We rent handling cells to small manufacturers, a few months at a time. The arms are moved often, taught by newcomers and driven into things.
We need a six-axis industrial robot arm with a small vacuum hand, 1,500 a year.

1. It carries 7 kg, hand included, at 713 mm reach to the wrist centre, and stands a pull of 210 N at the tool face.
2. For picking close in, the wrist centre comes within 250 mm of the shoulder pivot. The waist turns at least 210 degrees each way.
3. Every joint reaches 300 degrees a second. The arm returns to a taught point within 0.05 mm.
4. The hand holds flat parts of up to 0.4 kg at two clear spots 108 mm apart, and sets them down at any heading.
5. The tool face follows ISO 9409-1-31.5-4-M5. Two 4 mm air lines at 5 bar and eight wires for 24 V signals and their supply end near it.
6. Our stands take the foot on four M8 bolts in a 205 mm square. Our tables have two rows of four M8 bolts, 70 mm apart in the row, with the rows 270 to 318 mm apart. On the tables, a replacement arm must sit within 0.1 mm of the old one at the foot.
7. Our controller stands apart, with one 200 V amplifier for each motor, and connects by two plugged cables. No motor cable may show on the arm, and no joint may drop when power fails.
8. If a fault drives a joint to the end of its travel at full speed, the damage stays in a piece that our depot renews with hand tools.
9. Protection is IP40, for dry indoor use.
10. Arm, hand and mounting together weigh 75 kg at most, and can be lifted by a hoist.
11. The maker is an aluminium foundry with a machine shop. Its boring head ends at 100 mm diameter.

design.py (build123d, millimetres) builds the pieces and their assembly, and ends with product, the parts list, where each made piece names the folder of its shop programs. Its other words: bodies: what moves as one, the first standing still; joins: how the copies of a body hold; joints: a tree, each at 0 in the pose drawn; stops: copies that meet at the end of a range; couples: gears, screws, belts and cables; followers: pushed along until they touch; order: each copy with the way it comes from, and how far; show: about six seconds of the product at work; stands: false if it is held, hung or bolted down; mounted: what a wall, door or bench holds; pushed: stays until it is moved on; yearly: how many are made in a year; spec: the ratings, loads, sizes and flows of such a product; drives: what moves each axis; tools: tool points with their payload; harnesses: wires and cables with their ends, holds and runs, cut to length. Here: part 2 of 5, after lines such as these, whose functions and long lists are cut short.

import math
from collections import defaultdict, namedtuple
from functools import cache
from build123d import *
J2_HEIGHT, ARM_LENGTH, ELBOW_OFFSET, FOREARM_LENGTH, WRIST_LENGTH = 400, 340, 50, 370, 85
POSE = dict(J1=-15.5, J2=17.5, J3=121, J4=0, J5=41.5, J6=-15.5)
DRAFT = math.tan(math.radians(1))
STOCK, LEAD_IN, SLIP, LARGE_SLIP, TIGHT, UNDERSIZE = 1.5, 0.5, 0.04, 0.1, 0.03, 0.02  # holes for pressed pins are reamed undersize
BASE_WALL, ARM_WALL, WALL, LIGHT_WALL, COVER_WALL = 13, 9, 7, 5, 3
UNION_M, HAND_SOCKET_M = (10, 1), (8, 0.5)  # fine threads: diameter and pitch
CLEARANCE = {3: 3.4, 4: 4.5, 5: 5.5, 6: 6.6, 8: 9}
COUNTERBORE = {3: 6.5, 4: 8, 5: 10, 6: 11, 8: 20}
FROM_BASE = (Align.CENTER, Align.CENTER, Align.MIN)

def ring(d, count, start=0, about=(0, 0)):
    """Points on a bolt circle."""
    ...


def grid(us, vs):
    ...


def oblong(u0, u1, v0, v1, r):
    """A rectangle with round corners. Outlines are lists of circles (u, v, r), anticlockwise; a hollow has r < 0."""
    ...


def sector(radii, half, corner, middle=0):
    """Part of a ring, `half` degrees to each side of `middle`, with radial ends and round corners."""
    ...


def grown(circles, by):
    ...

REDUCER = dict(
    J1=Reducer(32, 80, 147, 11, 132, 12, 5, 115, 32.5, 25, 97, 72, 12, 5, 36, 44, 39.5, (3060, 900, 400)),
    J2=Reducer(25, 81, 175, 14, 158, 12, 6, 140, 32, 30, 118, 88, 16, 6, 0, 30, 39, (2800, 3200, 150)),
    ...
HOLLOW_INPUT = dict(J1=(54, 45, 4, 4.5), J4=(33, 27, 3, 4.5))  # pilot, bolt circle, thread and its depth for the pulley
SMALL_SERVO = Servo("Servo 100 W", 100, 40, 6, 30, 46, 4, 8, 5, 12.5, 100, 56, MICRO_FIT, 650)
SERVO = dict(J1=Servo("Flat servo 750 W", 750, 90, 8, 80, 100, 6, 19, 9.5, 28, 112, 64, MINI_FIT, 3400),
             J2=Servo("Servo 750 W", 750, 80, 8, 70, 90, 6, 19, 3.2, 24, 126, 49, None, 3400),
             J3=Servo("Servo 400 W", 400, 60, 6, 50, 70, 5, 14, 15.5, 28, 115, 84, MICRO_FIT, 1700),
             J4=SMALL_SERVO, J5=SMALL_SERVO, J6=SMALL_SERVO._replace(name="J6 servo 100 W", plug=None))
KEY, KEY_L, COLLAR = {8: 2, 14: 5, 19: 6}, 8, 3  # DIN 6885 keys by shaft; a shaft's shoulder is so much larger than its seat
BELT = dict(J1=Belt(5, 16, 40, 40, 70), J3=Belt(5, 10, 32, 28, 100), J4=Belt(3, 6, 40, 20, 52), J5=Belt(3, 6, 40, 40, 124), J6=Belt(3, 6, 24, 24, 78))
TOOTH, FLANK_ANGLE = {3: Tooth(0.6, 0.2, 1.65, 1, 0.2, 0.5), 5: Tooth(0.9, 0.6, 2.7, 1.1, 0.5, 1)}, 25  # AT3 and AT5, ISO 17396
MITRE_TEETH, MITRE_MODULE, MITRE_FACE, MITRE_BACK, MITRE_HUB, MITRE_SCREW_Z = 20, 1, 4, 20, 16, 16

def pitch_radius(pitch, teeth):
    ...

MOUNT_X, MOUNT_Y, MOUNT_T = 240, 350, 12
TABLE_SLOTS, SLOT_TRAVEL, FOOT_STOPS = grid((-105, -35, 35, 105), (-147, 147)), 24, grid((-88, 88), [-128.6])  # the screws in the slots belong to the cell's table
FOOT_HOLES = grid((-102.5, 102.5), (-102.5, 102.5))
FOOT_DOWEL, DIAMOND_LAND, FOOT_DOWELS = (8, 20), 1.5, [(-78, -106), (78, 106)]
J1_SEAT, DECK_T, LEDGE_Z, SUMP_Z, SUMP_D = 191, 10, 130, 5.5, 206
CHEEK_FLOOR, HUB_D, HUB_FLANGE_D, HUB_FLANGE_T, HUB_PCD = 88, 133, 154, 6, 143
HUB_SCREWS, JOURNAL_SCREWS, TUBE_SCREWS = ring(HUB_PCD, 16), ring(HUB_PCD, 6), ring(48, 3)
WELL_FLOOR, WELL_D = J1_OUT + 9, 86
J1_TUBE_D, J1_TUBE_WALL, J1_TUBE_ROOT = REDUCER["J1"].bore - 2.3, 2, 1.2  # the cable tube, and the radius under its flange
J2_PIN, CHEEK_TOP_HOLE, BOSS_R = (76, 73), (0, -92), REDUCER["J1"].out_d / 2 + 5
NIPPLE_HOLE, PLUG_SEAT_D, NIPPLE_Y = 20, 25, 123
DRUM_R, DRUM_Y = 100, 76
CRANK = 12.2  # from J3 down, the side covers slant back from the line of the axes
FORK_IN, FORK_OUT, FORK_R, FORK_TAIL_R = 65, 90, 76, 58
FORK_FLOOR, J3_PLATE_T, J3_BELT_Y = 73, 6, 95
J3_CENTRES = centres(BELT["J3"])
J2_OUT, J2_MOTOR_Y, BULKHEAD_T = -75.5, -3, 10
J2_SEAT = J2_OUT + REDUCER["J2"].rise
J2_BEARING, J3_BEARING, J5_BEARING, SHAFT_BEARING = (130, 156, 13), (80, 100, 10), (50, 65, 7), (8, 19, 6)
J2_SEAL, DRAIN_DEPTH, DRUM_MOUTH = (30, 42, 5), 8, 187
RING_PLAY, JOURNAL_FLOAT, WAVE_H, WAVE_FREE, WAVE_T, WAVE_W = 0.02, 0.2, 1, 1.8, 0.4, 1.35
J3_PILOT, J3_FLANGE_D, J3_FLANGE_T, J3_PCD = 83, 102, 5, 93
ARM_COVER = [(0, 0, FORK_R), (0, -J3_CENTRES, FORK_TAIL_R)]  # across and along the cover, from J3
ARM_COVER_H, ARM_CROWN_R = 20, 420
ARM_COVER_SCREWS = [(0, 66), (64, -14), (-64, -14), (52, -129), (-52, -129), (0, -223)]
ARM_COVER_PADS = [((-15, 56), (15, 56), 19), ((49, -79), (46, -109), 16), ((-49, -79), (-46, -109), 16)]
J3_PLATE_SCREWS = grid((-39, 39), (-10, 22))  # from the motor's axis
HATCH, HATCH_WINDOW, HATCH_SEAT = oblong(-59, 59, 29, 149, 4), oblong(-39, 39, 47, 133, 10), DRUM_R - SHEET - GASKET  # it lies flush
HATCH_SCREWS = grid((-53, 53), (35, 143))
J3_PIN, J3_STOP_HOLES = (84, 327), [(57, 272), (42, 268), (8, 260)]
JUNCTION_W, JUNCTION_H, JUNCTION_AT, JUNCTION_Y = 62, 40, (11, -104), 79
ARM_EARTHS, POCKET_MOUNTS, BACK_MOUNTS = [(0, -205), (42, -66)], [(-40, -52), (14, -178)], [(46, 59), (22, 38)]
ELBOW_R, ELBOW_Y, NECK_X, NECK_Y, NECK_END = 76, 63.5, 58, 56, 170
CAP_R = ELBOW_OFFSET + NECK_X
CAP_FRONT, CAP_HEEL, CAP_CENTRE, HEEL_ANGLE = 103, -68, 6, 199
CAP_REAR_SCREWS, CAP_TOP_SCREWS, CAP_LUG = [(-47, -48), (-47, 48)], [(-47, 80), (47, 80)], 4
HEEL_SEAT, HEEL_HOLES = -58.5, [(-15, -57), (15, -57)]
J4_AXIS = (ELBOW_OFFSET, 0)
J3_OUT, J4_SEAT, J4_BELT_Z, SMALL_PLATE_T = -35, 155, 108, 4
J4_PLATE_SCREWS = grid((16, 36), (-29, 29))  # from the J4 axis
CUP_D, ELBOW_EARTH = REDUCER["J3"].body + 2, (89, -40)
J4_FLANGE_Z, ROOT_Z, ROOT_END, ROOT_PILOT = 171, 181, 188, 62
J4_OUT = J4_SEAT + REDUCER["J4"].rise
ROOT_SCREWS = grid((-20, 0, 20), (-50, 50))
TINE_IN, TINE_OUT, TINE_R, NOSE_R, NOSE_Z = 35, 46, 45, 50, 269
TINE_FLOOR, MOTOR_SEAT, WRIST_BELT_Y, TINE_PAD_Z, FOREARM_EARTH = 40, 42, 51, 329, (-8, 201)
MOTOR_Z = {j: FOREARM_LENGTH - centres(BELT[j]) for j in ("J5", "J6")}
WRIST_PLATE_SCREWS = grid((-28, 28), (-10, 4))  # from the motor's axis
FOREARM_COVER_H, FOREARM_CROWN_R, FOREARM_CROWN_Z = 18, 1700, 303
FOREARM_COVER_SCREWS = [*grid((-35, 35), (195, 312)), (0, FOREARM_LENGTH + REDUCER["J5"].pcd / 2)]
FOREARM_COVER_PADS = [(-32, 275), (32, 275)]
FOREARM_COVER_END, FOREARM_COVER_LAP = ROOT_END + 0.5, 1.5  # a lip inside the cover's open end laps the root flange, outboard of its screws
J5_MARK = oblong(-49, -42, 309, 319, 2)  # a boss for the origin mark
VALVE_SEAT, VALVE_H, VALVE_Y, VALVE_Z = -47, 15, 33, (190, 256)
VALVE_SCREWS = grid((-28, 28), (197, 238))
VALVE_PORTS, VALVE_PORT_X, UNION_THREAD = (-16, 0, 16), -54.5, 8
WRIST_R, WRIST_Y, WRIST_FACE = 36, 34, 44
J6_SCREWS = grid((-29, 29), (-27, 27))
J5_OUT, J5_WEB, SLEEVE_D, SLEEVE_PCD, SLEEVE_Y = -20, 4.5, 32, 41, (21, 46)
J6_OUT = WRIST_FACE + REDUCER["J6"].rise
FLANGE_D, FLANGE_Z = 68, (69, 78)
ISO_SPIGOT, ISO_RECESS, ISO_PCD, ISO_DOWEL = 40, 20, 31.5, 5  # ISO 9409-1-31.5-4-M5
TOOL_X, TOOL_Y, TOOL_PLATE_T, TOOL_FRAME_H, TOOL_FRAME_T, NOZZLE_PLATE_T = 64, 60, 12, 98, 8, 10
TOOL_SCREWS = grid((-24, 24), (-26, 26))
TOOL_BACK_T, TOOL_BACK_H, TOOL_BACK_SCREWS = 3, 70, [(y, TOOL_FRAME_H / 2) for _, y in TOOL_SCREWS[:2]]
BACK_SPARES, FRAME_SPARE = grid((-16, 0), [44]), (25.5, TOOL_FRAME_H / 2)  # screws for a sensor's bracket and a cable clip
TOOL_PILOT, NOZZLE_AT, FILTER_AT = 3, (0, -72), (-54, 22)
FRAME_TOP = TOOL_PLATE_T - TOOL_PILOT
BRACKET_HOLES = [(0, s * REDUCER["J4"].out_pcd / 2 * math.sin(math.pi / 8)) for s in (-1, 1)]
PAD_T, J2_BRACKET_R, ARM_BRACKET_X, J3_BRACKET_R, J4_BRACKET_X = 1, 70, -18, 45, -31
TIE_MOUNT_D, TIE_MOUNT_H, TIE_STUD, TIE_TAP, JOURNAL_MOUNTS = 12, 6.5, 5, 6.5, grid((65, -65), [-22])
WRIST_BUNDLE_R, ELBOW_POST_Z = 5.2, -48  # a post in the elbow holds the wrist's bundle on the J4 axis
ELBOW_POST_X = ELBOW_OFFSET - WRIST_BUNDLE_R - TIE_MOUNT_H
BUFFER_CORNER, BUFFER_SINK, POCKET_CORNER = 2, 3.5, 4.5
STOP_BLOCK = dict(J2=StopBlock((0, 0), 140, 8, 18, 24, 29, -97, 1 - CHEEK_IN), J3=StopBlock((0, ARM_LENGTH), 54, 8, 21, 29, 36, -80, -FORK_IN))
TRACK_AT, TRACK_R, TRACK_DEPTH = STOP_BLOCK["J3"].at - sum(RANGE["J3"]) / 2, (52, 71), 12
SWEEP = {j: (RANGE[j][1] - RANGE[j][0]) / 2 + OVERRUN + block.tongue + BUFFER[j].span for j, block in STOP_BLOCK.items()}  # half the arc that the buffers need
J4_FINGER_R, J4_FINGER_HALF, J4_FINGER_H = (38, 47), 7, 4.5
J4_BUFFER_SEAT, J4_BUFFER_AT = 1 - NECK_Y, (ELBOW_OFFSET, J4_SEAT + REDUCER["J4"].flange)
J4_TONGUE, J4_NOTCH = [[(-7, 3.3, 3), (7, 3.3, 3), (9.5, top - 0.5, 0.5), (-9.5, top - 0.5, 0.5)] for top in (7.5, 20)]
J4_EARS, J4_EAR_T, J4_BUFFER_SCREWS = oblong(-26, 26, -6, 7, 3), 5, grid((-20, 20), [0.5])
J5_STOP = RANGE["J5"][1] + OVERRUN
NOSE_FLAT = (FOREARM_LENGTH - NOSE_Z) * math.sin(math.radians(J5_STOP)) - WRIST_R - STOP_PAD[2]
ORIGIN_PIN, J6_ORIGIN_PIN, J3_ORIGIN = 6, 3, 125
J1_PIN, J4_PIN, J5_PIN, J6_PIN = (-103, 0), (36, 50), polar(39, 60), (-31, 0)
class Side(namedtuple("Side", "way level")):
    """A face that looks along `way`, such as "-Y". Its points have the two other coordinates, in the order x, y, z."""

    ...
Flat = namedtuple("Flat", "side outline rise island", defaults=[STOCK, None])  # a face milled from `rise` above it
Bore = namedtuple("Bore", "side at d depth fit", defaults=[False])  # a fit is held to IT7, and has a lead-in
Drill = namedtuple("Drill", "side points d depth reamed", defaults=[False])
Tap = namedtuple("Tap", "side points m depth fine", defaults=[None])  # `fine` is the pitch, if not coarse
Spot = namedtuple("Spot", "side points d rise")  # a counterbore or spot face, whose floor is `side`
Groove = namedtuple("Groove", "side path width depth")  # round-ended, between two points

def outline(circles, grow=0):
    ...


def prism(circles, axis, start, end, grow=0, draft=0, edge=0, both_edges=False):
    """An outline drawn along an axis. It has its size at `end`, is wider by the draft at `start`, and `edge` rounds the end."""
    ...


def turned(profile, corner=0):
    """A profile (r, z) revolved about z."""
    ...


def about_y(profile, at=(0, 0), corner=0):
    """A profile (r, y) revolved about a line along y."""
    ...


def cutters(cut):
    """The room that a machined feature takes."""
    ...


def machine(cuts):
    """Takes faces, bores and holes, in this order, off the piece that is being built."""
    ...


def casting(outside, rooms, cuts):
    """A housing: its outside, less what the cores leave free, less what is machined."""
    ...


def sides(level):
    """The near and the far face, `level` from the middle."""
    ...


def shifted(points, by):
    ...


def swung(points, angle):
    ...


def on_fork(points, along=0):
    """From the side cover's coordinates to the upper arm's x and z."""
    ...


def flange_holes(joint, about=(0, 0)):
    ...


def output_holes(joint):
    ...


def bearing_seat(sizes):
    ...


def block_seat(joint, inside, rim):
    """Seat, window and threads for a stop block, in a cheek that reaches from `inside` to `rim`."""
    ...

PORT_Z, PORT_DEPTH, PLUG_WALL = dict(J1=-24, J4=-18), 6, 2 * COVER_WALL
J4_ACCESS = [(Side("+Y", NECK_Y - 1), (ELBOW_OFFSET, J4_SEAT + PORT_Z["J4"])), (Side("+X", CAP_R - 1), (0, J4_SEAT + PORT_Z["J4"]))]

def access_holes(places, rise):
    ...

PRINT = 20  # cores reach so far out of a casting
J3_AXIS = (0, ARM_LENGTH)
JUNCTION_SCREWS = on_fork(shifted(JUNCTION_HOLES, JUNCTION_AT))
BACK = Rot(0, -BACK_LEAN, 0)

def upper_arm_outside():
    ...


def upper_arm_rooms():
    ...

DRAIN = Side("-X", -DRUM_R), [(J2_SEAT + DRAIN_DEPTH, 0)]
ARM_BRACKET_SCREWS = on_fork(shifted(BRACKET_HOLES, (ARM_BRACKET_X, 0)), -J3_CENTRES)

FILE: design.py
UPPER_ARM_CUTS = [
    *[Flat(rim, on_fork([(x + 5, z, r + 14) for x, z, r in ARM_COVER])) for rim in sides(FORK_OUT)],
    *[Tap(rim, on_fork(ARM_COVER_SCREWS), 4, 10) for rim in sides(FORK_OUT)],
    Bore(Side("-Y", -DRUM_Y), (0, 0), DRUM_MOUTH, DRUM_Y + J2_SEAT),
    Bore(Side("-Y", J2_SEAT), (0, 0), REDUCER["J2"].body, J2_MOTOR_Y - BULKHEAD_T - J2_SEAT, fit=True),
    Bore(Side("-Y", J2_MOTOR_Y - BULKHEAD_T), (0, 0), J2_SEAL[1], J2_SEAL[2], fit=True),
    Tap(Side("-Y", J2_SEAT), flange_holes("J2"), 6, 14),
    Spot(Side("-Y", 0.5 - DRUM_Y), [J2_PIN], 16, 1),
    Drill(Side("-Y", -DRUM_Y), [J2_PIN], ORIGIN_PIN, 6, True),
    Drill(Side("-Y", -FORK_OUT), [J3_PIN], ORIGIN_PIN, FORK_OUT - FORK_IN + 2, True),
    Tap(Side("-Y", -FORK_OUT), [(J3_PIN[0], J3_PIN[1] + 14)], 4, 8),
    *block_seat("J3", FORK_IN, FORK_OUT),
    Bore(Side("-Y", STOP_BLOCK["J3"].seat), J3_AXIS, REDUCER["J3"].od + 2, -STOP_BLOCK["J3"].seat - FORK_FLOOR),
    Bore(Side("-Y", -FORK_FLOOR), J3_AXIS, REDUCER["J3"].body, 9, fit=True),
    Tap(Side("-Y", -FORK_FLOOR), flange_holes("J3", J3_AXIS), 4, 10),
    Flat(Side("-Y", -FORK_FLOOR), on_fork([(-26, -27, 9), (26, -27, 9), (39, -11, 9), (39, 28, 9), (-39, 28, 9), (-39, -11, 9)], -J3_CENTRES), 3),
    Tap(Side("-Y", -FORK_FLOOR), on_fork(J3_PLATE_SCREWS, -J3_CENTRES), 4, 9),
    Bore(Side("+Y", DRUM_Y), (0, 0), bearing_seat(J2_BEARING), J2_BEARING[2], fit=True),
    Bore(Side("+Y", J2_MOTOR_Y + 2), (0, 0), 116, 2),
    Bore(Side("+Y", J2_MOTOR_Y), (0, 0), SERVO["J2"].pilot, 3, fit=True),
    Tap(Side("+Y", J2_MOTOR_Y), ring(SERVO["J2"].pcd, 4, 45), 6, BULKHEAD_T + 2),
    Bore(Side("+Y", FORK_FLOOR + 2), J3_AXIS, J3_FLANGE_D + 2, 2),
    Bore(Side("+Y", FORK_FLOOR), J3_AXIS, J3_PILOT, 9, fit=True),
    Tap(Side("+Y", FORK_FLOOR), ring(J3_PCD, 6, 0, J3_AXIS), 4, 10),
    Flat(Side("+Y", FORK_FLOOR), on_fork(oblong(-40, -8, -19, 19, 9), -J3_CENTRES)),
    Tap(Side("+Y", FORK_FLOOR), ARM_BRACKET_SCREWS, 4, 8),
    Spot(Side("+Y", JUNCTION_Y), JUNCTION_SCREWS, 8, 2),
    Tap(Side("+Y", JUNCTION_Y), JUNCTION_SCREWS, 3, 7),
    Tap(Side("+Y", FORK_FLOOR + STOCK), J3_STOP_HOLES, 4, 11),  # for the optional stop that narrows J3
    Spot(Side("+Y", JUNCTION_Y), on_fork(ARM_EARTHS), 12, 2),
    Tap(Side("+Y", JUNCTION_Y), on_fork(ARM_EARTHS), 4, 8),
    *[Tap(Side("+Y", FORK_FLOOR + STOCK), [at], 4, depth) for at, depth in zip(on_fork(POCKET_MOUNTS), (TIE_TAP, TIE_TAP + 2))],  # blind, and through
    Tap(*DRAIN, 6, 9),  # old grease leaves at the front of the drum
    Drill(*DRAIN, 4, DRUM_R - REDUCER["J2"].body / 2 + 2)]
BACK_THREADS = Tap(Side("+X", HATCH_SEAT), HATCH_SCREWS + BACK_MOUNTS, 4, 8.2)


def make_upper_arm():
    with BuildPart() as arm:
        add(casting(upper_arm_outside(), upper_arm_rooms(), UPPER_ARM_CUTS))
        add([BACK * hole for hole in cutters(BACK_THREADS)], mode=Mode.SUBTRACT)
    return arm.part


def arm_dome(inset):
    with BuildPart() as dome:
        add(prism(ARM_COVER, "Z", -STOCK - inset, 30, grow=-inset - 1.5, draft=3 * DRAFT))
        add(prism([(0, ARM_COVER_H - ARM_CROWN_R, ARM_CROWN_R - inset)], "Y", -300, 150), mode=Mode.INTERSECT)
        fillet([e for e in dome.edges() if e.bounding_box().min.Z > 1], 5 - inset)
    return dome.part


@cache
def arm_cover_rooms():
    with BuildPart() as room:
        add(arm_dome(COVER_WALL))
        for x, y in ARM_COVER_SCREWS:
            add(prism([(x, y, 7), (1.2 * x, y if x else y + math.copysign(12, y), 7)], "Z", 22, -STOCK, draft=3 * DRAFT), mode=Mode.SUBTRACT)
        for a, b, level in ARM_COVER_PADS:
            add(prism([(*a, 6), (*b, 6)], "Z", 22, level - 4, draft=10 * DRAFT), mode=Mode.SUBTRACT)
            for at in (a, b):  # bosses keep the threads blind
                add(prism([(*at, 4)], "Z", level - 3, level - 8.5, draft=10 * DRAFT), mode=Mode.SUBTRACT)
    return [room.part]


ARM_COVER_SEAT, ARM_COVER_SPOT, ARM_COVER_PAD_R = 11.5, 9, 5
ARM_COVER_CUTS = [
    Flat(Side("-Z", 0), [(x, y, r + 4) for x, y, r in ARM_COVER]),
    *[Flat(Side("+Z", level), [(*a, ARM_COVER_PAD_R), (*b, ARM_COVER_PAD_R)], 2) for a, b, level in ARM_COVER_PADS],  # seats for the user's cable clips
    *[Tap(Side("+Z", level), [a, b], 4, 5) for a, b, level in ARM_COVER_PADS],
    Spot(Side("+Z", ARM_COVER_SEAT), ARM_COVER_SCREWS, ARM_COVER_SPOT, 9),
    Drill(Side("-Z", 0), ARM_COVER_SCREWS, CLEARANCE[4], ARM_COVER_SEAT + 0.5)]


def make_arm_cover():
    return casting(arm_dome(0), arm_cover_rooms(), ARM_COVER_CUTS)


# ================================================================ elbow
def neck_section(inset=0):
    """Flat sides, crowned above and below; centred on J4."""
    with BuildSketch() as section:
        Rectangle(3 * NECK_X, 2 * (NECK_Y - inset))
        for s in (-1, 1):
            with Locations((s * ELBOW_OFFSET, 0)):
                Circle(CAP_R - inset, mode=Mode.INTERSECT)
        fillet([v for v in section.vertices() if abs(v.Y) > 1], 8 - inset)
    return section.sketch.face()


@cache
def elbow_hull(inset=0):
    """The neck's section runs straight back to J3, then round it to the heel."""
    with BuildSketch() as crown:
        with Locations(J4_AXIS):
            add(neck_section(inset))
        Rectangle(2 * ELBOW_OFFSET, 2 * (NECK_Y - inset))
        split(bisect_by=Plane.YZ)
    with BuildPart() as hull:
        revolve(Pos(0, 0, CAP_CENTRE) * crown.sketch.face(), Axis((0, 0, CAP_CENTRE), (0, 1, 0)), 170)
        heel = Vector(1, 0, 0).rotate(Axis.Y, -HEEL_ANGLE)
        split(bisect_by=Plane(heel * (ELBOW_R - 1 - inset), z_dir=heel), keep=Keep.BOTTOM)
        fillet([e for e in hull.faces().sort_by(Axis((0, 0, 0), heel))[-1].edges() if e.center().Z < CAP_HEEL], 6 - inset)
        extrude(Pos(*J4_AXIS, CAP_CENTRE) * neck_section(inset), NECK_END + STOCK - CAP_CENTRE, dir=(0, 0, 1))
    return hull.part


def cap_zone(gap, half):
    """The part of the hull that is the cap."""
    with BuildPart() as zone:
        with BuildSketch(Plane.XZ):
            Polygon((-100, -130), (130, -130), (130, CAP_FRONT - gap[0]), (ELBOW_OFFSET + gap[1], CAP_FRONT - gap[0]),
                    (ELBOW_OFFSET + gap[1], 0), (-20, CAP_HEEL - gap[1]), (-100, CAP_HEEL - gap[1]), align=None)
        extrude(amount=half, both=True)
    return zone.part


ELBOW_PIN = swung(shifted([J3_PIN], (0, -ARM_LENGTH)), -J3_ORIGIN)[0]
J3_TRACK = sector(TRACK_R, SWEEP["J3"], POCKET_CORNER, TRACK_AT)


@cache
def elbow_outside():
    with BuildPart() as elbow:
        add(elbow_hull())
        add(cap_zone((STOCK, STOCK), 70), mode=Mode.SUBTRACT)
        for s in (-1, 1):
            add(prism([(0, 0, ELBOW_R)], "Y", 0, s * ELBOW_Y, draft=0.7 * DRAFT, edge=1.5))
        add(prism([(*ELBOW_PIN, 6), (-42, -58, 3), (-66, -28, 3)], "Y", 3 - NECK_Y, -ELBOW_Y, draft=DRAFT))  # lug for the origin pin
    return elbow.part


@cache
def elbow_rooms():
    unit, inside = REDUCER["J4"], NECK_Y - LIGHT_WALL
    with BuildPart() as room:
        add(elbow_hull(LIGHT_WALL))
        split(bisect_by=Plane.XY.offset(J4_SEAT - 6), keep=Keep.BOTTOM)
        add(prism([(0, 0, ELBOW_R - LIGHT_WALL)], "Y", -inside, inside, edge=3, both_edges=True))
        add(cap_zone((STOCK, STOCK), inside))
        add(prism(grown(J3_TRACK, 4), "Y", -ELBOW_Y, TRACK_DEPTH + LIGHT_WALL - ELBOW_Y), mode=Mode.SUBTRACT)  # the floor of the stop's track
        add(prism(oblong(ELBOW_POST_X - 11, ELBOW_POST_X + STOCK, ELBOW_POST_Z - 8, ELBOW_POST_Z + 8, 2), "Y", -ELBOW_Y, 8), mode=Mode.SUBTRACT)
        for s in (-1, 1):  # ears for the motor plate, bosses for the cap and behind the heel's threads
            add(prism(oblong(ELBOW_OFFSET + 4, 115, *sorted((s * 23, s * 65)), 4), "Z", CAP_FRONT - STOCK, CAP_FRONT + 6), mode=Mode.SUBTRACT)
            add(prism([(s * 47, 80, 5), (s * 56, 80, 6)], "X", ELBOW_OFFSET + STOCK, ELBOW_OFFSET - 13, edge=3), mode=Mode.SUBTRACT)
            add(prism([(-47, s * 48, 5.5), (-58, s * 56, 9)], "Z", CAP_HEEL - STOCK, CAP_HEEL + 14, edge=3), mode=Mode.SUBTRACT)
            add(prism([(*HEEL_HOLES[s > 0], 4.5)], "X", HEEL_SEAT - 3, HEEL_SEAT + 11, edge=1.5), mode=Mode.SUBTRACT)
        add(prism([(*J4_AXIS, unit.body / 2 - 2)], "Z", J4_SEAT - 20, NECK_END))
        add(prism([(*J4_AXIS, unit.od / 2 - 1)], "Z", J4_SEAT + STOCK, NECK_END + PRINT))
        add(prism([(0, 0, J3_BEARING[1] / 2 - 3)], "Y", 0, ELBOW_Y + PRINT))
        add(prism([(0, 0, CUP_D / 2 + 6)], "Y", -ELBOW_Y, J3_SCREW_SEAT + 1, edge=3), mode=Mode.SUBTRACT)  # the J3 reducer lies in this cup
        add(prism([(0, 0, CUP_D / 2 - STOCK)], "Y", -ELBOW_Y - PRINT, J3_OUT - 3 - STOCK, edge=3))
        add(prism([(0, 0, 18)], "Y", -ELBOW_Y, 0))
        for side, at in J4_ACCESS:
            add(prism([(*at, 14)], side.way[1], side.level, side.level - PLUG_WALL), mode=Mode.SUBTRACT)
    return [room.part]


J3_SCREW_SEAT = J3_OUT + 8
ELBOW_CUTS = [
    Bore(Side("-Y", -ELBOW_Y), (0, 0), CUP_D, ELBOW_Y + J3_OUT - 3),
    Bore(Side("-Y", J3_OUT - 3), (0, 0), REDUCER["J3"].out_d, 3, fit=True),
    Flat(Side("-Y", TRACK_DEPTH - ELBOW_Y), J3_TRACK, TRACK_DEPTH),
    Drill(Side("-Y", -ELBOW_Y), [ELBOW_PIN], ORIGIN_PIN, 7, True),
    Drill(Side("-Y", J3_OUT), output_holes("J3"), CLEARANCE[5], 10),
    Bore(Side("+Y", ELBOW_Y), (0, 0), bearing_seat(J3_BEARING), J3_BEARING[2], fit=True),
    Spot(Side("+Y", J3_SCREW_SEAT), output_holes("J3"), COUNTERBORE[5], 2),
    Flat(Side("+X", ELBOW_OFFSET), oblong(-70, 70, 57, CAP_FRONT, 10), NECK_X),
    Tap(Side("+X", ELBOW_OFFSET), CAP_TOP_SCREWS, 4, 9),
    Flat(Side("+X", ELBOW_POST_X), [(0, ELBOW_POST_Z, 14)]),
    Tap(Side("+X", ELBOW_POST_X), [(0, ELBOW_POST_Z)], 4, TIE_TAP),
    Flat(Side("-Z", CAP_HEEL), oblong(-66, -33, -68, 68, 9)),
    Tap(Side("-Z", CAP_HEEL), CAP_REAR_SCREWS, 4, 10),
    Spot(Side("-X", HEEL_SEAT), HEEL_HOLES, 6, 3),  # for the optional stop that narrows J3
    Tap(Side("-X", HEEL_SEAT), HEEL_HOLES, 4, 7),
    Tap(Side("-Z", CAP_FRONT), shifted(J4_PLATE_SCREWS, J4_AXIS), 3, 7),
    Tap(Side("-Z", CAP_FRONT), [ELBOW_EARTH], 4, 8),
    *access_holes(J4_ACCESS, 2),
    Flat(Side("-Y", J4_BUFFER_SEAT), shifted(oblong(-30, 30, -10, 20, 4), J4_BUFFER_AT)),
    Flat(Side("-Y", J4_BUFFER_SEAT + 8), shifted(grown(J4_NOTCH, LARGE_SLIP / 2), J4_BUFFER_AT), 8),  # through the wall, for the J4 buffer
    Tap(Side("-Y", J4_BUFFER_SEAT), shifted(J4_BUFFER_SCREWS, J4_BUFFER_AT), 3, 6.5),
    Drill(Side("+Z", NECK_END), shifted([J4_PIN], J4_AXIS), ORIGIN_PIN, 8, True),
    Flat(Side("+Z", NECK_END), [(*J4_AXIS, 74)], island=[(*J4_AXIS, 42)]),
    Bore(Side("+Z", NECK_END), J4_AXIS, REDUCER["J4"].od + 2, NECK_END - J4_SEAT),
    Bore(Side("+Z", J4_SEAT), J4_AXIS, REDUCER["J4"].body, 7, fit=True),
    Tap(Side("+Z", J4_SEAT), flange_holes("J4", J4_AXIS), 3, 7)]


def make_elbow():
    return casting(elbow_outside(), elbow_rooms(), ELBOW_CUTS)


@cache
def elbow_cap_outside():
    with BuildPart() as cap:
        add(elbow_hull())
        add(cap_zone((0.5, 0), 70), mode=Mode.INTERSECT)
        add(prism([(0, 0, ELBOW_R + 1)], "Y", -70, 70), mode=Mode.SUBTRACT)
    return cap.part


@cache
def elbow_cap_rooms():
    with BuildPart() as room:
        add(elbow_hull(COVER_WALL))
        for s in (-1, 1):
            add(prism([(s * 47, 80, 6.5), (s * 56, 80, 7)], "X", ELBOW_OFFSET, CAP_R), mode=Mode.SUBTRACT)
            add(prism([(-47, s * 48, 6.5), (-58, s * 56, 10)], "Z", CAP_HEEL, -CAP_R), mode=Mode.SUBTRACT)
    return [room.part]


CAP_TOP_SEAT = ELBOW_OFFSET + 33
ELBOW_CAP_CUTS = [
    Spot(Side("+X", CAP_TOP_SEAT), CAP_TOP_SCREWS, COUNTERBORE[4], 18),
    Drill(Side("-X", ELBOW_OFFSET), CAP_TOP_SCREWS, CLEARANCE[4], CAP_TOP_SEAT - ELBOW_OFFSET + 1),
    Spot(Side("-Z", CAP_HEEL - CAP_LUG), CAP_REAR_SCREWS, COUNTERBORE[4], 14),
    Drill(Side("-Z", CAP_HEEL - CAP_LUG), CAP_REAR_SCREWS, CLEARANCE[4], CAP_LUG + 1)]


def make_elbow_cap():
    return casting(elbow_cap_outside(), elbow_cap_rooms(), ELBOW_CAP_CUTS)


# ================================================================ forearm
TINE = [(0, 100, TINE_R), (0, FOREARM_LENGTH, TINE_R)]
FOREARM_ROWS = [(ROOT_END - 1, 57, 46), (335, 47, 43)]  # z, half depth in the middle and at the sides
NOSE = [(-80, 100, 5), (80, 100, 5), (80, NOSE_Z + 6, 5), (0, NOSE_Z, NOSE_R), (-80, NOSE_Z + 6, 5)]  # leaves the wrist its swing


def forearm_belly(inset=0):
    with BuildPart() as belly:
        for z, middle, side in FOREARM_ROWS:
            with BuildSketch(Plane.XY.offset(z)):
                with BuildLine():
                    for s in (-1, 1):
                        ThreePointArc((s * (side - inset), -TINE_OUT - STOCK), (s * (middle - inset), 0), (s * (side - inset), TINE_OUT + STOCK))
                        Line((inset - side, s * (TINE_OUT + STOCK)), (side - inset, s * (TINE_OUT + STOCK)))
                make_face()
        loft(ruled=True)
    return belly.part


NOSE_PADS = [Pos(0, 0, NOSE_Z) * Rot(0, s * (J5_STOP - 90), 0) * Pos(0, 0, NOSE_FLAT) for s in (1, -1)]


def fork_gap():
    """As cast it is wide at the nose, and has stock where the tines are milled."""
    end = FOREARM_LENGTH + TINE_R + PRINT
    with BuildPart() as nose:
        add(prism(NOSE, "Y", -50, 50))
        with Locations(*NOSE_PADS):
            Box(32, 100, 5, align=FROM_BASE, mode=Mode.SUBTRACT)
    with BuildPart() as gap:
        add(prism(oblong(-70, 70, NOSE_Z, end, 2), "Y", STOCK - TINE_IN, TINE_IN - STOCK))
        add(prism(oblong(-70, 70, NOSE_Z, TINE_PAD_Z, 2), "Y", -TINE_IN - STOCK, TINE_IN + STOCK))
        add(nose.part, mode=Mode.SUBTRACT)
    return gap.part


@cache
def forearm_outside():
    with BuildPart() as forearm:
        for s in (-1, 1):
            add(prism(TINE, "Y", 0, s * (TINE_OUT + STOCK), draft=DRAFT))
        split(bisect_by=Plane.XY.offset(ROOT_END))
        add(forearm_belly())
        add(prism(oblong(-VALVE_Y - 1, VALVE_Y + 1, ROOT_END - 2, VALVE_Z[1] + 1, 4), "X", 0, VALVE_SEAT - STOCK))
        extrude(Pos(0, 0, ROOT_Z - STOCK) * neck_section(), ROOT_END - ROOT_Z + STOCK, dir=(0, 0, 1))
        add(prism(J5_MARK, "Y", -TINE_IN - STOCK, -TINE_OUT - STOCK, draft=2 * DRAFT))
        add(fork_gap(), mode=Mode.SUBTRACT)
    return forearm.part


@cache
def forearm_rooms():
    with BuildPart() as room:
        add(prism([(-37, ROOT_END + 5, 5), (45, ROOT_END + 5, 5), (39, 288, 5), (0, NOSE_Z, NOSE_R - 7), (-37, 289, 5)], "Y", -TINE_IN + 1, TINE_IN - 1, edge=3, both_edges=True))
        add(prism(oblong(-22, 22, 195, 248, 6), "X", -30, VALVE_SEAT - PRINT))
        add(prism([(0, 0, ROOT_PILOT / 2 - 2)], "Z", ROOT_Z - PRINT, ROOT_END + 8))
        add(prism([(0, FOREARM_LENGTH, 29)], "Y", -TINE_OUT - PRINT, TINE_OUT + PRINT))
        for s in (-1, 1):
            add(prism(oblong(-22, 22, 218, 311, 6), "Y", s * (TINE_IN - 5), s * (TINE_OUT + PRINT)))
            add(prism([(-21, 197, 5), (21, 197, 5), (34, 210, 5), (34, 298, 5), (21, 316, 5), (-21, 316, 5), (-34, 298, 5), (-34, 210, 5)],
                      "Y", s * (TINE_OUT + PRINT), s * (MOTOR_SEAT + STOCK), edge=1.5))
    return [room.part]


J5_REDUCER_SEAT = Bore(Side("-Y", -TINE_FLOOR), (0, FOREARM_LENGTH), REDUCER["J5"].body, 7, fit=True)  # finished through the far tine, in line with the bearing's seat
FOREARM_CUTS = [
    *[Flat(rim, oblong(-58, 58, ROOT_END, FOREARM_LENGTH + TINE_R + 3, 9)) for rim in sides(TINE_OUT)],
    *[cut for floor, j in zip(sides(MOTOR_SEAT), ("J5", "J6")) for cut in (
        Flat(floor, shifted([(-28, -18, 7), (28, -18, 7), (28, 8, 7), (17, 19, 7), (-17, 19, 7), (-28, 8, 7)], (0, MOTOR_Z[j])), 6),
        Tap(floor, shifted(WRIST_PLATE_SCREWS, (0, MOTOR_Z[j])), 3, 9))],
    Bore(Side("-Y", -TINE_OUT), (0, FOREARM_LENGTH), REDUCER["J5"].od + 1, TINE_OUT - TINE_FLOOR),
    J5_REDUCER_SEAT,
    Tap(Side("-Y", -TINE_FLOOR), flange_holes("J5", (0, FOREARM_LENGTH)), 3, 6),
    Tap(Side("-Y", -TINE_OUT), FOREARM_COVER_SCREWS[:4], 3, 7),
    Bore(Side("+Y", TINE_OUT), (0, FOREARM_LENGTH), bearing_seat(J5_BEARING), J5_BEARING[2] + 2, fit=True),
    Bore(Side("+Y", TINE_IN + 2), (0, FOREARM_LENGTH), REDUCER["J5"].body + 0.5, 4),
    Tap(Side("+Y", TINE_OUT), FOREARM_COVER_SCREWS, 3, 7),
    Flat(Side("+Y", MOTOR_SEAT + 1), [(*FOREARM_EARTH, 6.5), (FOREARM_EARTH[0], 218, 6.5)], 0.5),
    Tap(Side("+Y", MOTOR_SEAT + 1), [FOREARM_EARTH], 4, 11),
    Drill(Side("+Y", TINE_OUT), shifted([J5_PIN], (0, FOREARM_LENGTH)), ORIGIN_PIN, 14, True),
    Drill(Side("-Z", ROOT_Z), [J4_PIN], ORIGIN_PIN, 8.5, True),
    *[Flat(middle, oblong(-TINE_IN, TINE_IN, TINE_PAD_Z - 9, FOREARM_LENGTH + TINE_R + 11, 9), 50) for middle in (Side("-X", 0.5), Side("+X", -0.5))],
    Flat(Side("-Z", ROOT_Z), [(0, 0, 74)], island=[(0, 0, 24)]),
    Bore(Side("-Z", ROOT_Z), (0, 0), ROOT_PILOT, 8, fit=True),
    Drill(Side("-Z", ROOT_Z), ROOT_SCREWS, CLEARANCE[4], 8),
    Flat(Side("-X", VALVE_SEAT), oblong(-48, 48, ROOT_END + 1, 305, 9), 10),
    Tap(Side("-X", VALVE_SEAT), VALVE_SCREWS, 3, 6)]


def make_forearm():
    return casting(forearm_outside(), forearm_rooms(), FOREARM_CUTS)


def forearm_dome(inset):
    with BuildPart() as dome:
        add(prism(TINE, "Z", -STOCK - inset, 20, grow=-inset - 4, draft=0.2))
        add(prism([(FOREARM_CROWN_Z, FOREARM_COVER_H - FOREARM_CROWN_R, FOREARM_CROWN_R - inset)], "X", -60, 60), mode=Mode.INTERSECT)
        split(bisect_by=Plane((0, FOREARM_COVER_END - inset, 0), z_dir=(0, -1, DRAFT)), keep=Keep.BOTTOM)
        fillet([e for e in dome.edges() if e.bounding_box().min.Z > 1 and e.center().Y > ROOT_END + 10], 4.5 - inset)
    return dome.part


@cache
def forearm_cover_rooms():
    with BuildPart() as room:
        add(forearm_dome(COVER_WALL))
        add(prism(oblong(-50, 50, ROOT_END - 5, FOREARM_COVER_END + COVER_WALL, 1), "Z", 18, NECK_Y - TINE_OUT - FOREARM_COVER_LAP, draft=3 * DRAFT), mode=Mode.SUBTRACT)
        fillet(room.edges(Select.LAST).filter_by(Axis.X).sort_by(Axis.Z)[-1], 1.5)
        for x, y in FOREARM_COVER_SCREWS:
            add(prism([(x, y, 4.5), (1.3 * x, y if x else y + 10, 4.5)], "Z", 18, -STOCK, draft=3 * DRAFT), mode=Mode.SUBTRACT)
        for x, y in FOREARM_COVER_PADS:
            add(prism([(x, y, 4)], "Z", 18, 7, draft=10 * DRAFT), mode=Mode.SUBTRACT)
    return [room.part]


FOREARM_COVER_SEAT = 11
FOREARM_COVER_CUTS = [
    Flat(Side("-Z", 0), oblong(-55, 55, ROOT_END - 10, FOREARM_LENGTH + TINE_R + 3, 26)),
    Spot(Side("+Z", FOREARM_COVER_H - 1), FOREARM_COVER_PADS, TIE_MOUNT_D + 0.5, 2),  # for hose clips
    Tap(Side("+Z", FOREARM_COVER_H - 1), FOREARM_COVER_PADS, 4, TIE_TAP),
    Spot(Side("+Z", FOREARM_COVER_SEAT), FOREARM_COVER_SCREWS, 7, 9),
    Drill(Side("-Z", 0), FOREARM_COVER_SCREWS, CLEARANCE[3], FOREARM_COVER_SEAT + 0.5)]


def make_forearm_cover():
    return casting(forearm_dome(0), forearm_cover_rooms(), FOREARM_COVER_CUTS)


# ================================================================ wrist
@cache
def wrist_outside():
    shape = [(0, 0, WRIST_R), (WRIST_R - 3, WRIST_FACE, 3), (3 - WRIST_R, WRIST_FACE, 3)]
    with BuildPart() as wrist:
        for s in (-1, 1):
            add(prism(shape, "Y", 0, s * (WRIST_Y + STOCK), grow=-0.6, draft=DRAFT, edge=4))
    return wrist.part


@cache
def wrist_rooms():
    return [about_y([(0, -WRIST_Y - PRINT), (30, -WRIST_Y - PRINT), (30, J5_OUT - 5), (6, J5_OUT - 5), (6, J5_OUT + J5_WEB + STOCK),
                     (SLEEVE_D / 2 + 2, J5_OUT + J5_WEB + STOCK), (28, -10), (28, SLEEVE_Y[0]), (SLEEVE_D / 2 - 2, SLEEVE_Y[0]),
                     (SLEEVE_D / 2 - 2, WRIST_Y + PRINT), (0, WRIST_Y + PRINT)], corner=2)
            + turned([(0, 0), (11, 0), (11, WRIST_FACE - 7), (22, WRIST_FACE - 7), (22, WRIST_FACE + PRINT), (0, WRIST_FACE + PRINT)], 2)]


WRIST_FLANKS = [Side("+X", WRIST_R - 1), Side("-X", 1 - WRIST_R)]
WRIST_PORTS = [(WRIST_FLANKS[0], [(y, 6)]) for y in (13, -3)]  # grease inlet and vent of the gear room
WRIST_CLIPS = [(side, grid((-14, 14), [33])) for side in WRIST_FLANKS]  # screws for the user's hose clips
WRIST_CUTS = [
    *[Flat(side, oblong(-42, 42, -42, 52, 9)) for side in sides(WRIST_Y)],
    *[cut for port in WRIST_PORTS for cut in (Spot(*port, 12, 1.5), Tap(*port, 6, 11))],
    Drill(Side("+Y", WRIST_Y), [J5_PIN], ORIGIN_PIN, 7, True),
    Bore(Side("-Y", -WRIST_Y), (0, 0), REDUCER["J5"].body + 2, WRIST_Y + J5_OUT - 3),
    Bore(Side("-Y", J5_OUT - 3), (0, 0), REDUCER["J5"].out_d, 3, fit=True),
    Drill(Side("-Y", J5_OUT), output_holes("J5"), CLEARANCE[4], 6),
    Bore(Side("+Y", WRIST_Y), (0, 0), J5_BEARING[0] + 1, 1),
    Bore(Side("+Y", WRIST_Y - 1), (0, 0), SLEEVE_D, WRIST_Y - 1 - J5_OUT - J5_WEB, fit=True),
    Tap(Side("+Y", WRIST_Y - 1), ring(SLEEVE_PCD, 4, 45), 3, 9),
    Flat(Side("+Z", WRIST_FACE), oblong(-42, 42, -40, 40, 9), 4),
    Bore(Side("+Z", WRIST_FACE), (0, 0), REDUCER["J6"].body, REDUCER["J6"].depth + 0.5, fit=True),
    Bore(Side("+Z", WRIST_FACE - 8), (0, 0), 26, 30),
    Tap(Side("+Z", WRIST_FACE), J6_SCREWS, 4, 10),
    *[cut for clips in WRIST_CLIPS for cut in (Spot(*clips, COUNTERBORE[4], 1.5), Tap(*clips, 4, 7.5))]]


def make_wrist_housing():
    return casting(wrist_outside(), wrist_rooms(), WRIST_CUTS)


# ================================================================ the links' places
BASE = Pos(0, 0, MOUNT_T)
SHOULDER = BASE * Pos(0, 0, J2_HEIGHT) * Rot(0, 0, POSE["J1"])
ARM = SHOULDER * Rot(0, -POSE["J2"], 0)
ELBOW = ARM * Pos(0, 0, ARM_LENGTH) * Rot(0, -POSE["J3"], 0)
FOREARM = ELBOW * Pos(ELBOW_OFFSET, 0, 0) * Rot(0, 0, POSE["J4"])
WRIST = FOREARM * Pos(0, 0, FOREARM_LENGTH) * Rot(0, -POSE["J5"], 0)
TOOL = WRIST * Pos(0, 0, WRIST_LENGTH) * Rot(0, 0, POSE["J6"])
FORK = ARM * Pos(0, 0, ARM_LENGTH) * Rot(0, -CRANK, 0)  # x across and z along the side covers


def near(y, x=0, z=0):
    """A place whose z looks out of the near side and whose y runs along the link."""
    return Pos(x, y, z) * Rot(90, 0, 0)


def far(y, x=0, z=0):
    return Pos(x, y, z) * Rot(90, 180, 0)


# ================================================================ turned pieces: profiles (r, z) run outward along the lower end first
def turned_piece(profile, cuts=()):
    with BuildPart() as piece:
        add(turned(profile))
        machine(cuts)
    return piece.part


def lead(r, z, dr, dz):
    """A lead-in chamfer at the corner (r, z): first its point on the face, then the one on the round."""
    return [(r + dr * LEAD_IN, z), (r, z + dz * LEAD_IN)]


HUB_FACE, HUB_WEB, STEM_D = -CHEEK_FLOOR - J2_OUT, 11, 10
J2_HUB = [(STEM_D / 2, HUB_FACE), (REDUCER["J2"].out_d / 2, HUB_FACE), *lead(REDUCER["J2"].out_d / 2, HUB_FACE - 3, 1, 1)[::-1],
          *lead((HUB_D - LARGE_SLIP) / 2, HUB_FACE - 3, -1, 1), ((HUB_D - LARGE_SLIP) / 2, 0), (HUB_FLANGE_D / 2, 0), *lead(HUB_FLANGE_D / 2, HUB_FLANGE_T, -1, -1)[::-1],
          (54, HUB_FLANGE_T), (54, HUB_FACE + HUB_WEB), *lead(STEM_D / 2, HUB_FACE + HUB_WEB, 1, -1)]
J2_HUB_CUTS = [Drill(Side("+Z", HUB_FLANGE_T), HUB_SCREWS, CLEARANCE[5], HUB_FLANGE_T + 0.5),
               Drill(Side("+Z", HUB_FACE + HUB_WEB), output_holes("J2"), CLEARANCE[6], HUB_WEB + 0.5)]


def make_j2_hub():
    return turned_piece(J2_HUB, J2_HUB_CUTS)

def journal(pilot, bearing, wall, length, flange_d, flange_t):
    seat, bore, shoulder = (bearing[0] - RING_PLAY) / 2, bearing[0] / 2 - wall, bearing[2] + WAVE_H - length
    return [*lead(bore, -length, 1, 1)[::-1], *lead(seat, -length, -1, 1), (seat, shoulder), ((pilot - JOURNAL_FLOAT) / 2, shoulder), ((pilot - JOURNAL_FLOAT) / 2, 0),
            (flange_d / 2, 0), *lead(flange_d / 2, flange_t, -1, -1)[::-1], *lead(bore, flange_t, 1, -1)]


J2_JOURNAL = journal(HUB_D, J2_BEARING, 5, CHEEK_FLOOR - DRUM_Y + J2_BEARING[2], HUB_FLANGE_D, HUB_FLANGE_T)
J2_JOURNAL_CUTS = [Drill(Side("+Z", HUB_FLANGE_T), JOURNAL_SCREWS, CLEARANCE[5], HUB_FLANGE_T + 0.5),
                   Tap(Side("+Z", HUB_FLANGE_T), [(y, J2_BRACKET_R) for _, y in BRACKET_HOLES] + JOURNAL_MOUNTS, 4, HUB_FLANGE_T + 2)]
J3_JOURNAL = journal(J3_PILOT, J3_BEARING, 4, FORK_FLOOR - ELBOW_Y + J3_BEARING[2], J3_FLANGE_D, J3_FLANGE_T)
J3_JOURNAL_CUTS = [Drill(Side("+Z", J3_FLANGE_T), ring(J3_PCD, 6), CLEARANCE[4], J3_FLANGE_T + 0.5),
                   Tap(Side("+Z", J3_FLANGE_T), [(y, J3_BRACKET_R) for _, y in BRACKET_HOLES], 4, J3_FLANGE_T + 2)]


def make_j2_journal():
    return turned_piece(J2_JOURNAL, J2_JOURNAL_CUTS)


def make_j3_journal():
    return turned_piece(J3_JOURNAL, J3_JOURNAL_CUTS)


J5_BEARING_Y, SLEEVE_SEAT = TINE_IN + 2, 41
SLEEVE_LIP = J5_BEARING_Y + J5_BEARING[2] + WAVE_H
SHAFT_COLLAR = (SLEEVE_Y[0] + SHAFT_BEARING[2], SLEEVE_Y[1] - SHAFT_BEARING[2])
SLEEVE_BORE_R, SLEEVE_SEAT_R = bearing_seat(SHAFT_BEARING) / 2, (J5_BEARING[0] - RING_PLAY) / 2
SLEEVE_PILOT_R = (SLEEVE_D - JOURNAL_FLOAT) / 2  # the bearing centres the sleeve before it is tightened; the J6 gear is shimmed to it afterwards
WRIST_SLEEVE = [*lead(SLEEVE_BORE_R, SLEEVE_Y[0], 1, 1)[::-1], *lead(SLEEVE_PILOT_R, SLEEVE_Y[0], -1, 1), (SLEEVE_PILOT_R, WRIST_Y - 1),
                *lead(SLEEVE_SEAT_R, WRIST_Y - 1, -1, 1), (SLEEVE_SEAT_R, SLEEVE_LIP), (26.5, SLEEVE_LIP),
                (26.5, SLEEVE_Y[1]), *lead(SLEEVE_BORE_R, SLEEVE_Y[1], 1, -1), (SLEEVE_BORE_R, SHAFT_COLLAR[1]),
                (8.5, SHAFT_COLLAR[1]), (8.5, SHAFT_COLLAR[0]), (SLEEVE_BORE_R, SHAFT_COLLAR[0])]
WRIST_SLEEVE_CUTS = [Spot(Side("+Z", SLEEVE_SEAT), ring(SLEEVE_PCD, 4, 45), COUNTERBORE[3], SLEEVE_Y[1] - SLEEVE_SEAT),
                     Drill(Side("+Z", SLEEVE_SEAT), ring(SLEEVE_PCD, 4, 45), CLEARANCE[3], SLEEVE_SEAT - WRIST_Y + 1.5)]


def make_wrist_sleeve():
    return turned_piece(WRIST_SLEEVE, WRIST_SLEEVE_CUTS)


SHAFT_R, SHAFT_ENDS = SHAFT_BEARING[0] / 2, (8, MOTOR_SEAT + SMALL_SERVO.reach)
CROSS_SHAFT = [(0, SHAFT_ENDS[0]), *lead(SHAFT_R, SHAFT_ENDS[0], -0.6, 0.6), (SHAFT_R, SHAFT_COLLAR[0]), (5, SHAFT_COLLAR[0]),
               (5, SHAFT_COLLAR[1]), (SHAFT_R, SHAFT_COLLAR[1]), *lead(SHAFT_R, SHAFT_ENDS[1], -0.6, -0.6)[::-1], (0, SHAFT_ENDS[1])]
KEY_STARTS, KEY_SINK = (MITRE_BACK - KEY_L - 0.5, MOTOR_SEAT + SMALL_SERVO.shoulder), 0.6 * KEY[8]  # under the gear and the pulley
CROSS_SHAFT_CUTS = [*[Groove(Side("+X", SHAFT_R), [(0, z + KEY[8] / 2), (0, z + KEY_L - KEY[8] / 2)], KEY[8], KEY_SINK) for z in KEY_STARTS],
                    Tap(Side("+Z", SHAFT_ENDS[1]), [(0, 0)], 3, 7.5)]


def make_cross_shaft():
    return turned_piece(CROSS_SHAFT, CROSS_SHAFT_CUTS)


FLANGE_SEAT, ISO_HOLES, DOWEL_AT = FLANGE_Z[1] - 3.2, ring(ISO_PCD, 4, 45), [(ISO_PCD / 2, 0)]
TOOL_FLANGE = [(6, J6_OUT), (REDUCER["J6"].out_d / 2, J6_OUT), *lead(REDUCER["J6"].out_d / 2, FLANGE_Z[0], 1, 1)[::-1], *lead(FLANGE_D / 2, FLANGE_Z[0], -1, 1),
               *lead(FLANGE_D / 2, FLANGE_Z[1], -1, -1)[::-1], ((ISO_SPIGOT - SLIP) / 2, FLANGE_Z[1]), *lead((ISO_SPIGOT - SLIP) / 2, WRIST_LENGTH, -1, -1)[::-1],
               *lead(ISO_RECESS / 2, WRIST_LENGTH, 1, -1), (ISO_RECESS / 2, WRIST_LENGTH - 6), (6, WRIST_LENGTH - 6)]
TOOL_FLANGE_CUTS = [Spot(Side("+Z", FLANGE_SEAT), output_holes("J6"), COUNTERBORE[3], FLANGE_Z[1] - FLANGE_SEAT),
                    Drill(Side("+Z", FLANGE_SEAT), output_holes("J6"), CLEARANCE[3], 4.5),
                    Tap(Side("+Z", WRIST_LENGTH), ISO_HOLES, 5, 8.5), Drill(Side("+Z", WRIST_LENGTH), DOWEL_AT, ISO_DOWEL, 7, True),
                    Drill(Side("+Z", FLANGE_Z[1]), [J6_PIN], J6_ORIGIN_PIN, 10.5, True)]


def make_tool_flange():
    return turned_piece(TOOL_FLANGE, TOOL_FLANGE_CUTS)


def liner(d, wall, length, flange_d, flange_t, draft=0):
    """A plastic tube for the cables, flared at both mouths."""
    tip = d / 2 - draft * length
    return [*lead(tip - wall, -length, 1.4, 5)[::-1], *lead(tip, -length, -0.6, 0.6), (d / 2, 0), (flange_d / 2, 0), (flange_d / 2, flange_t), *lead(d / 2 - wall, flange_t, 3, -3)]


J1_TUBE_T, J4_TUBE_D, J4_TUBE_T, PLATEAU_Z = 2.5, 24, 2, ROOT_Z + 3.5
J4_TUBE_END = CAP_FRONT - SMALL_PLATE_T - 7  # through the motor plate and past the motor's flange
J1_TUBE = liner(J1_TUBE_D, J1_TUBE_WALL, WELL_FLOOR + J2_HEIGHT - LEDGE_Z - 2, 56, J1_TUBE_T, 0.6 * DRAFT)
J1_TUBE_CUTS = [Spot(Side("+Z", 0), TUBE_SCREWS, CLEARANCE[3], J1_TUBE_T)]
J4_TUBE = liner(REDUCER["J4"].bore - 2 + 2 * TIGHT, 1.5 + TIGHT, PLATEAU_Z - J4_TUBE_T - J4_TUBE_END, J4_TUBE_D - 0.2, J4_TUBE_T)


def make_j1_cable_tube():
    with BuildPart() as tube:
        with BuildSketch(Plane.XZ) as section:
            Polygon(*J1_TUBE, align=None)
            fillet(section.vertices().sort_by_distance((J1_TUBE_D / 2, 0, 0))[0], J1_TUBE_ROOT)
            fillet(section.vertices().sort_by_distance((J1_TUBE_D / 2 - J1_TUBE_WALL, J1_TUBE_T, 0))[:2], J1_TUBE_WALL)  # the flare, over which the cables bend
        revolve(axis=Axis.Z)
        machine(J1_TUBE_CUTS)
    return tube.part


def make_j4_cable_tube():
    return turned_piece(J4_TUBE)


STEM_L = NIPPLE_Y + J2_OUT - HUB_WEB
STEM_R, STEM_CUP_R, STEM_RIM = NIPPLE_HOLE / 2 - 0.5, 8.25, STEM_L + 7.5  # a cup round the nipple closes the cover's hole
GREASE_STEM = [(2.5, 1 - HUB_WEB), *lead((STEM_D + TIGHT) / 2, 1 - HUB_WEB, -1, 2), ((STEM_D + TIGHT) / 2, 0), (STEM_R, 0), *lead(STEM_R, STEM_RIM, -1, -1)[::-1],
               (STEM_CUP_R, STEM_RIM), (STEM_CUP_R, STEM_L), (2.5, STEM_L)]
GREASE_STEM_CUTS = [Tap(Side("+Z", STEM_L), [(0, 0)], 6, 8)]


def make_grease_stem():
    return turned_piece(GREASE_STEM, GREASE_STEM_CUTS)


HOLLOW_PULLEY = dict(J1=(17.5, 17.5, 12), J4=(19, 9, 16))  # length under the input's end, of the teeth, and of the screw holes


def tip_radius(pitch, teeth):
    return pitch_radius(pitch, teeth) - TOOTH[pitch].land


def toothed_disc(pitch, teeth):
    """The grooves flare toward rounded tips."""
    tooth, r = TOOTH[pitch], tip_radius(pitch, teeth)
    floor, mouth = tooth.floor / 2, tooth.floor / 2 + 2 * tooth.depth * math.tan(math.radians(FLANK_ANGLE))
    with BuildSketch() as disc:
        Circle(r)
        with PolarLocations(r, teeth):
            Polygon((-tooth.depth, -floor), (tooth.depth, -mouth), (tooth.depth, mouth), (-tooth.depth, floor), align=None, mode=Mode.SUBTRACT)
        fillet([v for v in disc.vertices() if math.hypot(v.X, v.Y) > r - 0.1], tooth.tip)
    return disc.sketch.face()


def pulley_profile(joint):
    """The hub stays under the roots, so that the hob runs out."""
    (length, teeth, grip), belt = HOLLOW_PULLEY[joint], BELT[joint]
    bore, pilot, rim = REDUCER[joint].bore / 2, HOLLOW_INPUT[joint][0] / 2, tip_radius(belt.pitch, belt.driven)
    hub = rim - TOOTH[belt.pitch].depth - 0.2
    return [(bore, -grip), (pilot, -grip), (pilot, -length), (rim, -length), (rim, teeth - length), (hub, teeth - length), (hub, 3), *lead(pilot, 3, 1, -1), (pilot, 0), (bore, 0)]


def pulley_cuts(joint):
    grip, (_, pcd, m, _) = HOLLOW_PULLEY[joint][2], HOLLOW_INPUT[joint]
    return [Drill(Side("-Z", -grip), ring(pcd, 6), CLEARANCE[m], grip + 0.5)]


def hollow_pulley(joint):
    length, belt = HOLLOW_PULLEY[joint][0], BELT[joint]
    with BuildPart() as pulley:
        add(turned_piece(pulley_profile(joint), pulley_cuts(joint)))
        extrude(toothed_disc(belt.pitch, belt.driven), length + 1, both=True, mode=Mode.INTERSECT)
    return pulley.part


def make_j1_pulley():
    return hollow_pulley("J1")


def make_j4_pulley():
    return hollow_pulley("J4")


# ================================================================ milled pieces
def slab(face, bottom, top, cuts=()):
    with BuildPart() as piece:
        extrude(Pos(0, 0, bottom) * face, top - bottom, dir=(0, 0, 1))
        machine(cuts)
    return piece.part


J4_FLANGE_CUTS = [
    Flat(Side("-Z", J4_FLANGE_Z), [(0, 0, 74)], J4_FINGER_H, sector(J4_FINGER_R, J4_FINGER_HALF, 0.5, 90)),  # leaves the stop's finger
    Flat(Side("+Z", ROOT_Z), [(0, 0, 74)], PLATEAU_Z - ROOT_Z, [(0, 0, (ROOT_PILOT - SLIP) / 2)]),
    Bore(Side("+Z", PLATEAU_Z), (0, 0), J4_TUBE_D, J4_TUBE_T),
    Bore(Side("+Z", PLATEAU_Z - J4_TUBE_T), (0, 0), REDUCER["J4"].bore - 2, 9.5, fit=True),
    Drill(Side("+Z", PLATEAU_Z), output_holes("J4"), CLEARANCE[4], 11.5),
    Tap(Side("+Z", ROOT_Z), ROOT_SCREWS, 4, 11.5),
    Drill(Side("+Z", ROOT_Z), [J4_PIN], ORIGIN_PIN, 11.5, True),
    Bore(Side("-Z", J4_FLANGE_Z), (0, 0), REDUCER["J4"].out_d, J4_OUT - J4_FLANGE_Z, fit=True)]


def make_j4_flange():
    return slab(neck_section(), J4_FLANGE_Z - J4_FINGER_H, PLATEAU_Z, J4_FLANGE_CUTS)


VALVE_COVER = oblong(-VALVE_Y, VALVE_Y, *VALVE_Z, 4)  # closes the bay for optional valves, and carries the tool's ports
VALVE_PORT_Z = VALVE_SEAT - VALVE_PORT_X
VALVE_COVER_CUTS = [
    Flat(Side("-Z", VALVE_H - 2), oblong(-23, 23, VALVE_Z[0] + 4, VALVE_Z[1] - UNION_THREAD, 4.5), VALVE_H - 2),
    Spot(Side("+Z", VALVE_H - 4), VALVE_SCREWS, COUNTERBORE[3], 4),
    Drill(Side("-Z", 0), VALVE_SCREWS, CLEARANCE[3], VALVE_H - 3),
    *[Tap(Side("+Y", VALVE_Z[1]), [(y, VALVE_PORT_Z) for y in ports], m, UNION_THREAD + 3, pitch)
      for ports, (m, pitch) in ((VALVE_PORTS[:2], UNION_M), (VALVE_PORTS[2:], HAND_SOCKET_M))]]


def make_valve_cover():
    return slab(outline(VALVE_COVER), 0, VALVE_H, VALVE_COVER_CUTS)


MOUNT = oblong(-MOUNT_X / 2, MOUNT_X / 2, -MOUNT_Y / 2, MOUNT_Y / 2, 6)
MOUNT_CUTS = [Tap(Side("+Z", MOUNT_T), FOOT_HOLES + FOOT_STOPS, 8, MOUNT_T + 3), Drill(Side("+Z", MOUNT_T), FOOT_DOWELS, FOOT_DOWEL[0] - UNDERSIZE, MOUNT_T + 2, True)]


def pierced(face, *holes):
    """A flat blank with holes: (points, d), or (points, d, travel, angle) for slots."""
    with BuildSketch() as blank:
        add(face)
        for points, d, *slot in holes:
            with Locations(*points):
                if slot:
                    SlotCenterToCenter(slot[0], d, rotation=slot[1], mode=Mode.SUBTRACT)
                else:
                    Circle(d / 2, mode=Mode.SUBTRACT)
    return blank.sketch.face()


def mounting_plate_blank():
    return pierced(outline(MOUNT), (TABLE_SLOTS, CLEARANCE[8], SLOT_TRAVEL, 90))


def make_mounting_plate():
    return slab(mounting_plate_blank(), 0, MOUNT_T, MOUNT_CUTS)


TOOL_PLATE = oblong(-TOOL_X / 2, TOOL_X / 2, -TOOL_Y / 2 - 2, TOOL_Y / 2 + 2, 3)
TOOL_SCREW_SEAT, TOOL_COLLAR_R = 1.5, 38
TOOL_PLATE_CUTS = [
    # its corners are stepped back to the screws' seats, and pass the forearm until J5 is on its stop
    Flat(Side("-Z", TOOL_SCREW_SEAT), [(0, 0, 56)], TOOL_PILOT + TOOL_SCREW_SEAT, [(0, 0, TOOL_COLLAR_R)]),
    Bore(Side("-Z", -TOOL_PILOT), (0, 0), ISO_SPIGOT, TOOL_PILOT, fit=True),
    Drill(Side("-Z", 0), ISO_HOLES, CLEARANCE[5], FRAME_TOP + 0.5), Drill(Side("-Z", 0), DOWEL_AT, ISO_DOWEL, FRAME_TOP + 1, True),
    Spot(Side("-Z", TOOL_SCREW_SEAT), TOOL_SCREWS, COUNTERBORE[4], TOOL_PILOT + TOOL_SCREW_SEAT), Drill(Side("-Z", TOOL_SCREW_SEAT), TOOL_SCREWS, CLEARANCE[4], FRAME_TOP - 1)]
TOOL_FRAME = oblong(-TOOL_X / 2, TOOL_X / 2, 0, TOOL_FRAME_H, 1)
TOOL_FRAME_CUTS = [Flat(Side("+Z", -TOOL_FRAME_T / 2 - 0.5), oblong(-19, 19, 16, 80, 5), TOOL_FRAME_T + 0.5),
                   *[Tap(end, [(x, 0) for x, _ in TOOL_SCREWS[::2]], 4, 10) for end in (Side("-Y", 0), Side("+Y", TOOL_FRAME_H))],
                   Tap(Side("-X", -TOOL_X / 2), [(TOOL_FRAME_H / 2, 0)], 4, 8.5), Tap(Side("+Z", TOOL_FRAME_T / 2), [FRAME_SPARE], 4, TOOL_FRAME_T + 1.5)]
TOOL_BACK_CUTS = [Tap(Side("+Z", TOOL_BACK_T), BACK_SPARES, 4, TOOL_BACK_T + 1.5)]
NOZZLE_PLATE = [(NOZZLE_AT[0] - 10, NOZZLE_AT[1] - 4, 8), (NOZZLE_AT[0] + 22, NOZZLE_AT[1] - 4, 8), (27, 27, 5), (*FILTER_AT, 21), (-52, -22, -20), (-27, -33, 5)]
NOZZLE_PLATE_CUTS = [Spot(Side("+Z", NOZZLE_PLATE_T - 2), TOOL_SCREWS, COUNTERBORE[4], 2), Drill(Side("+Z", NOZZLE_PLATE_T - 2), TOOL_SCREWS, CLEARANCE[4], 8.5),
                     Tap(Side("+Z", NOZZLE_PLATE_T), [NOZZLE_AT, FILTER_AT], 8, NOZZLE_PLATE_T + 2.5)]


def make_tool_plate():
    return slab(outline(TOOL_PLATE), -TOOL_PILOT, FRAME_TOP, TOOL_PLATE_CUTS)


def make_tool_frame():
    return slab(outline(TOOL_FRAME), -TOOL_FRAME_T / 2, TOOL_FRAME_T / 2, TOOL_FRAME_CUTS)


def tool_back_blank():
    return pierced(outline(oblong(-TOOL_Y / 2 - 2, TOOL_Y / 2 + 2, 0.5, TOOL_BACK_H, 1)), (TOOL_BACK_SCREWS, CLEARANCE[4]))


def make_tool_back():
    return slab(tool_back_blank(), 0, TOOL_BACK_T, TOOL_BACK_CUTS)


def make_nozzle_plate():
    return slab(outline(NOZZLE_PLATE), 0, NOZZLE_PLATE_T, NOZZLE_PLATE_CUTS)
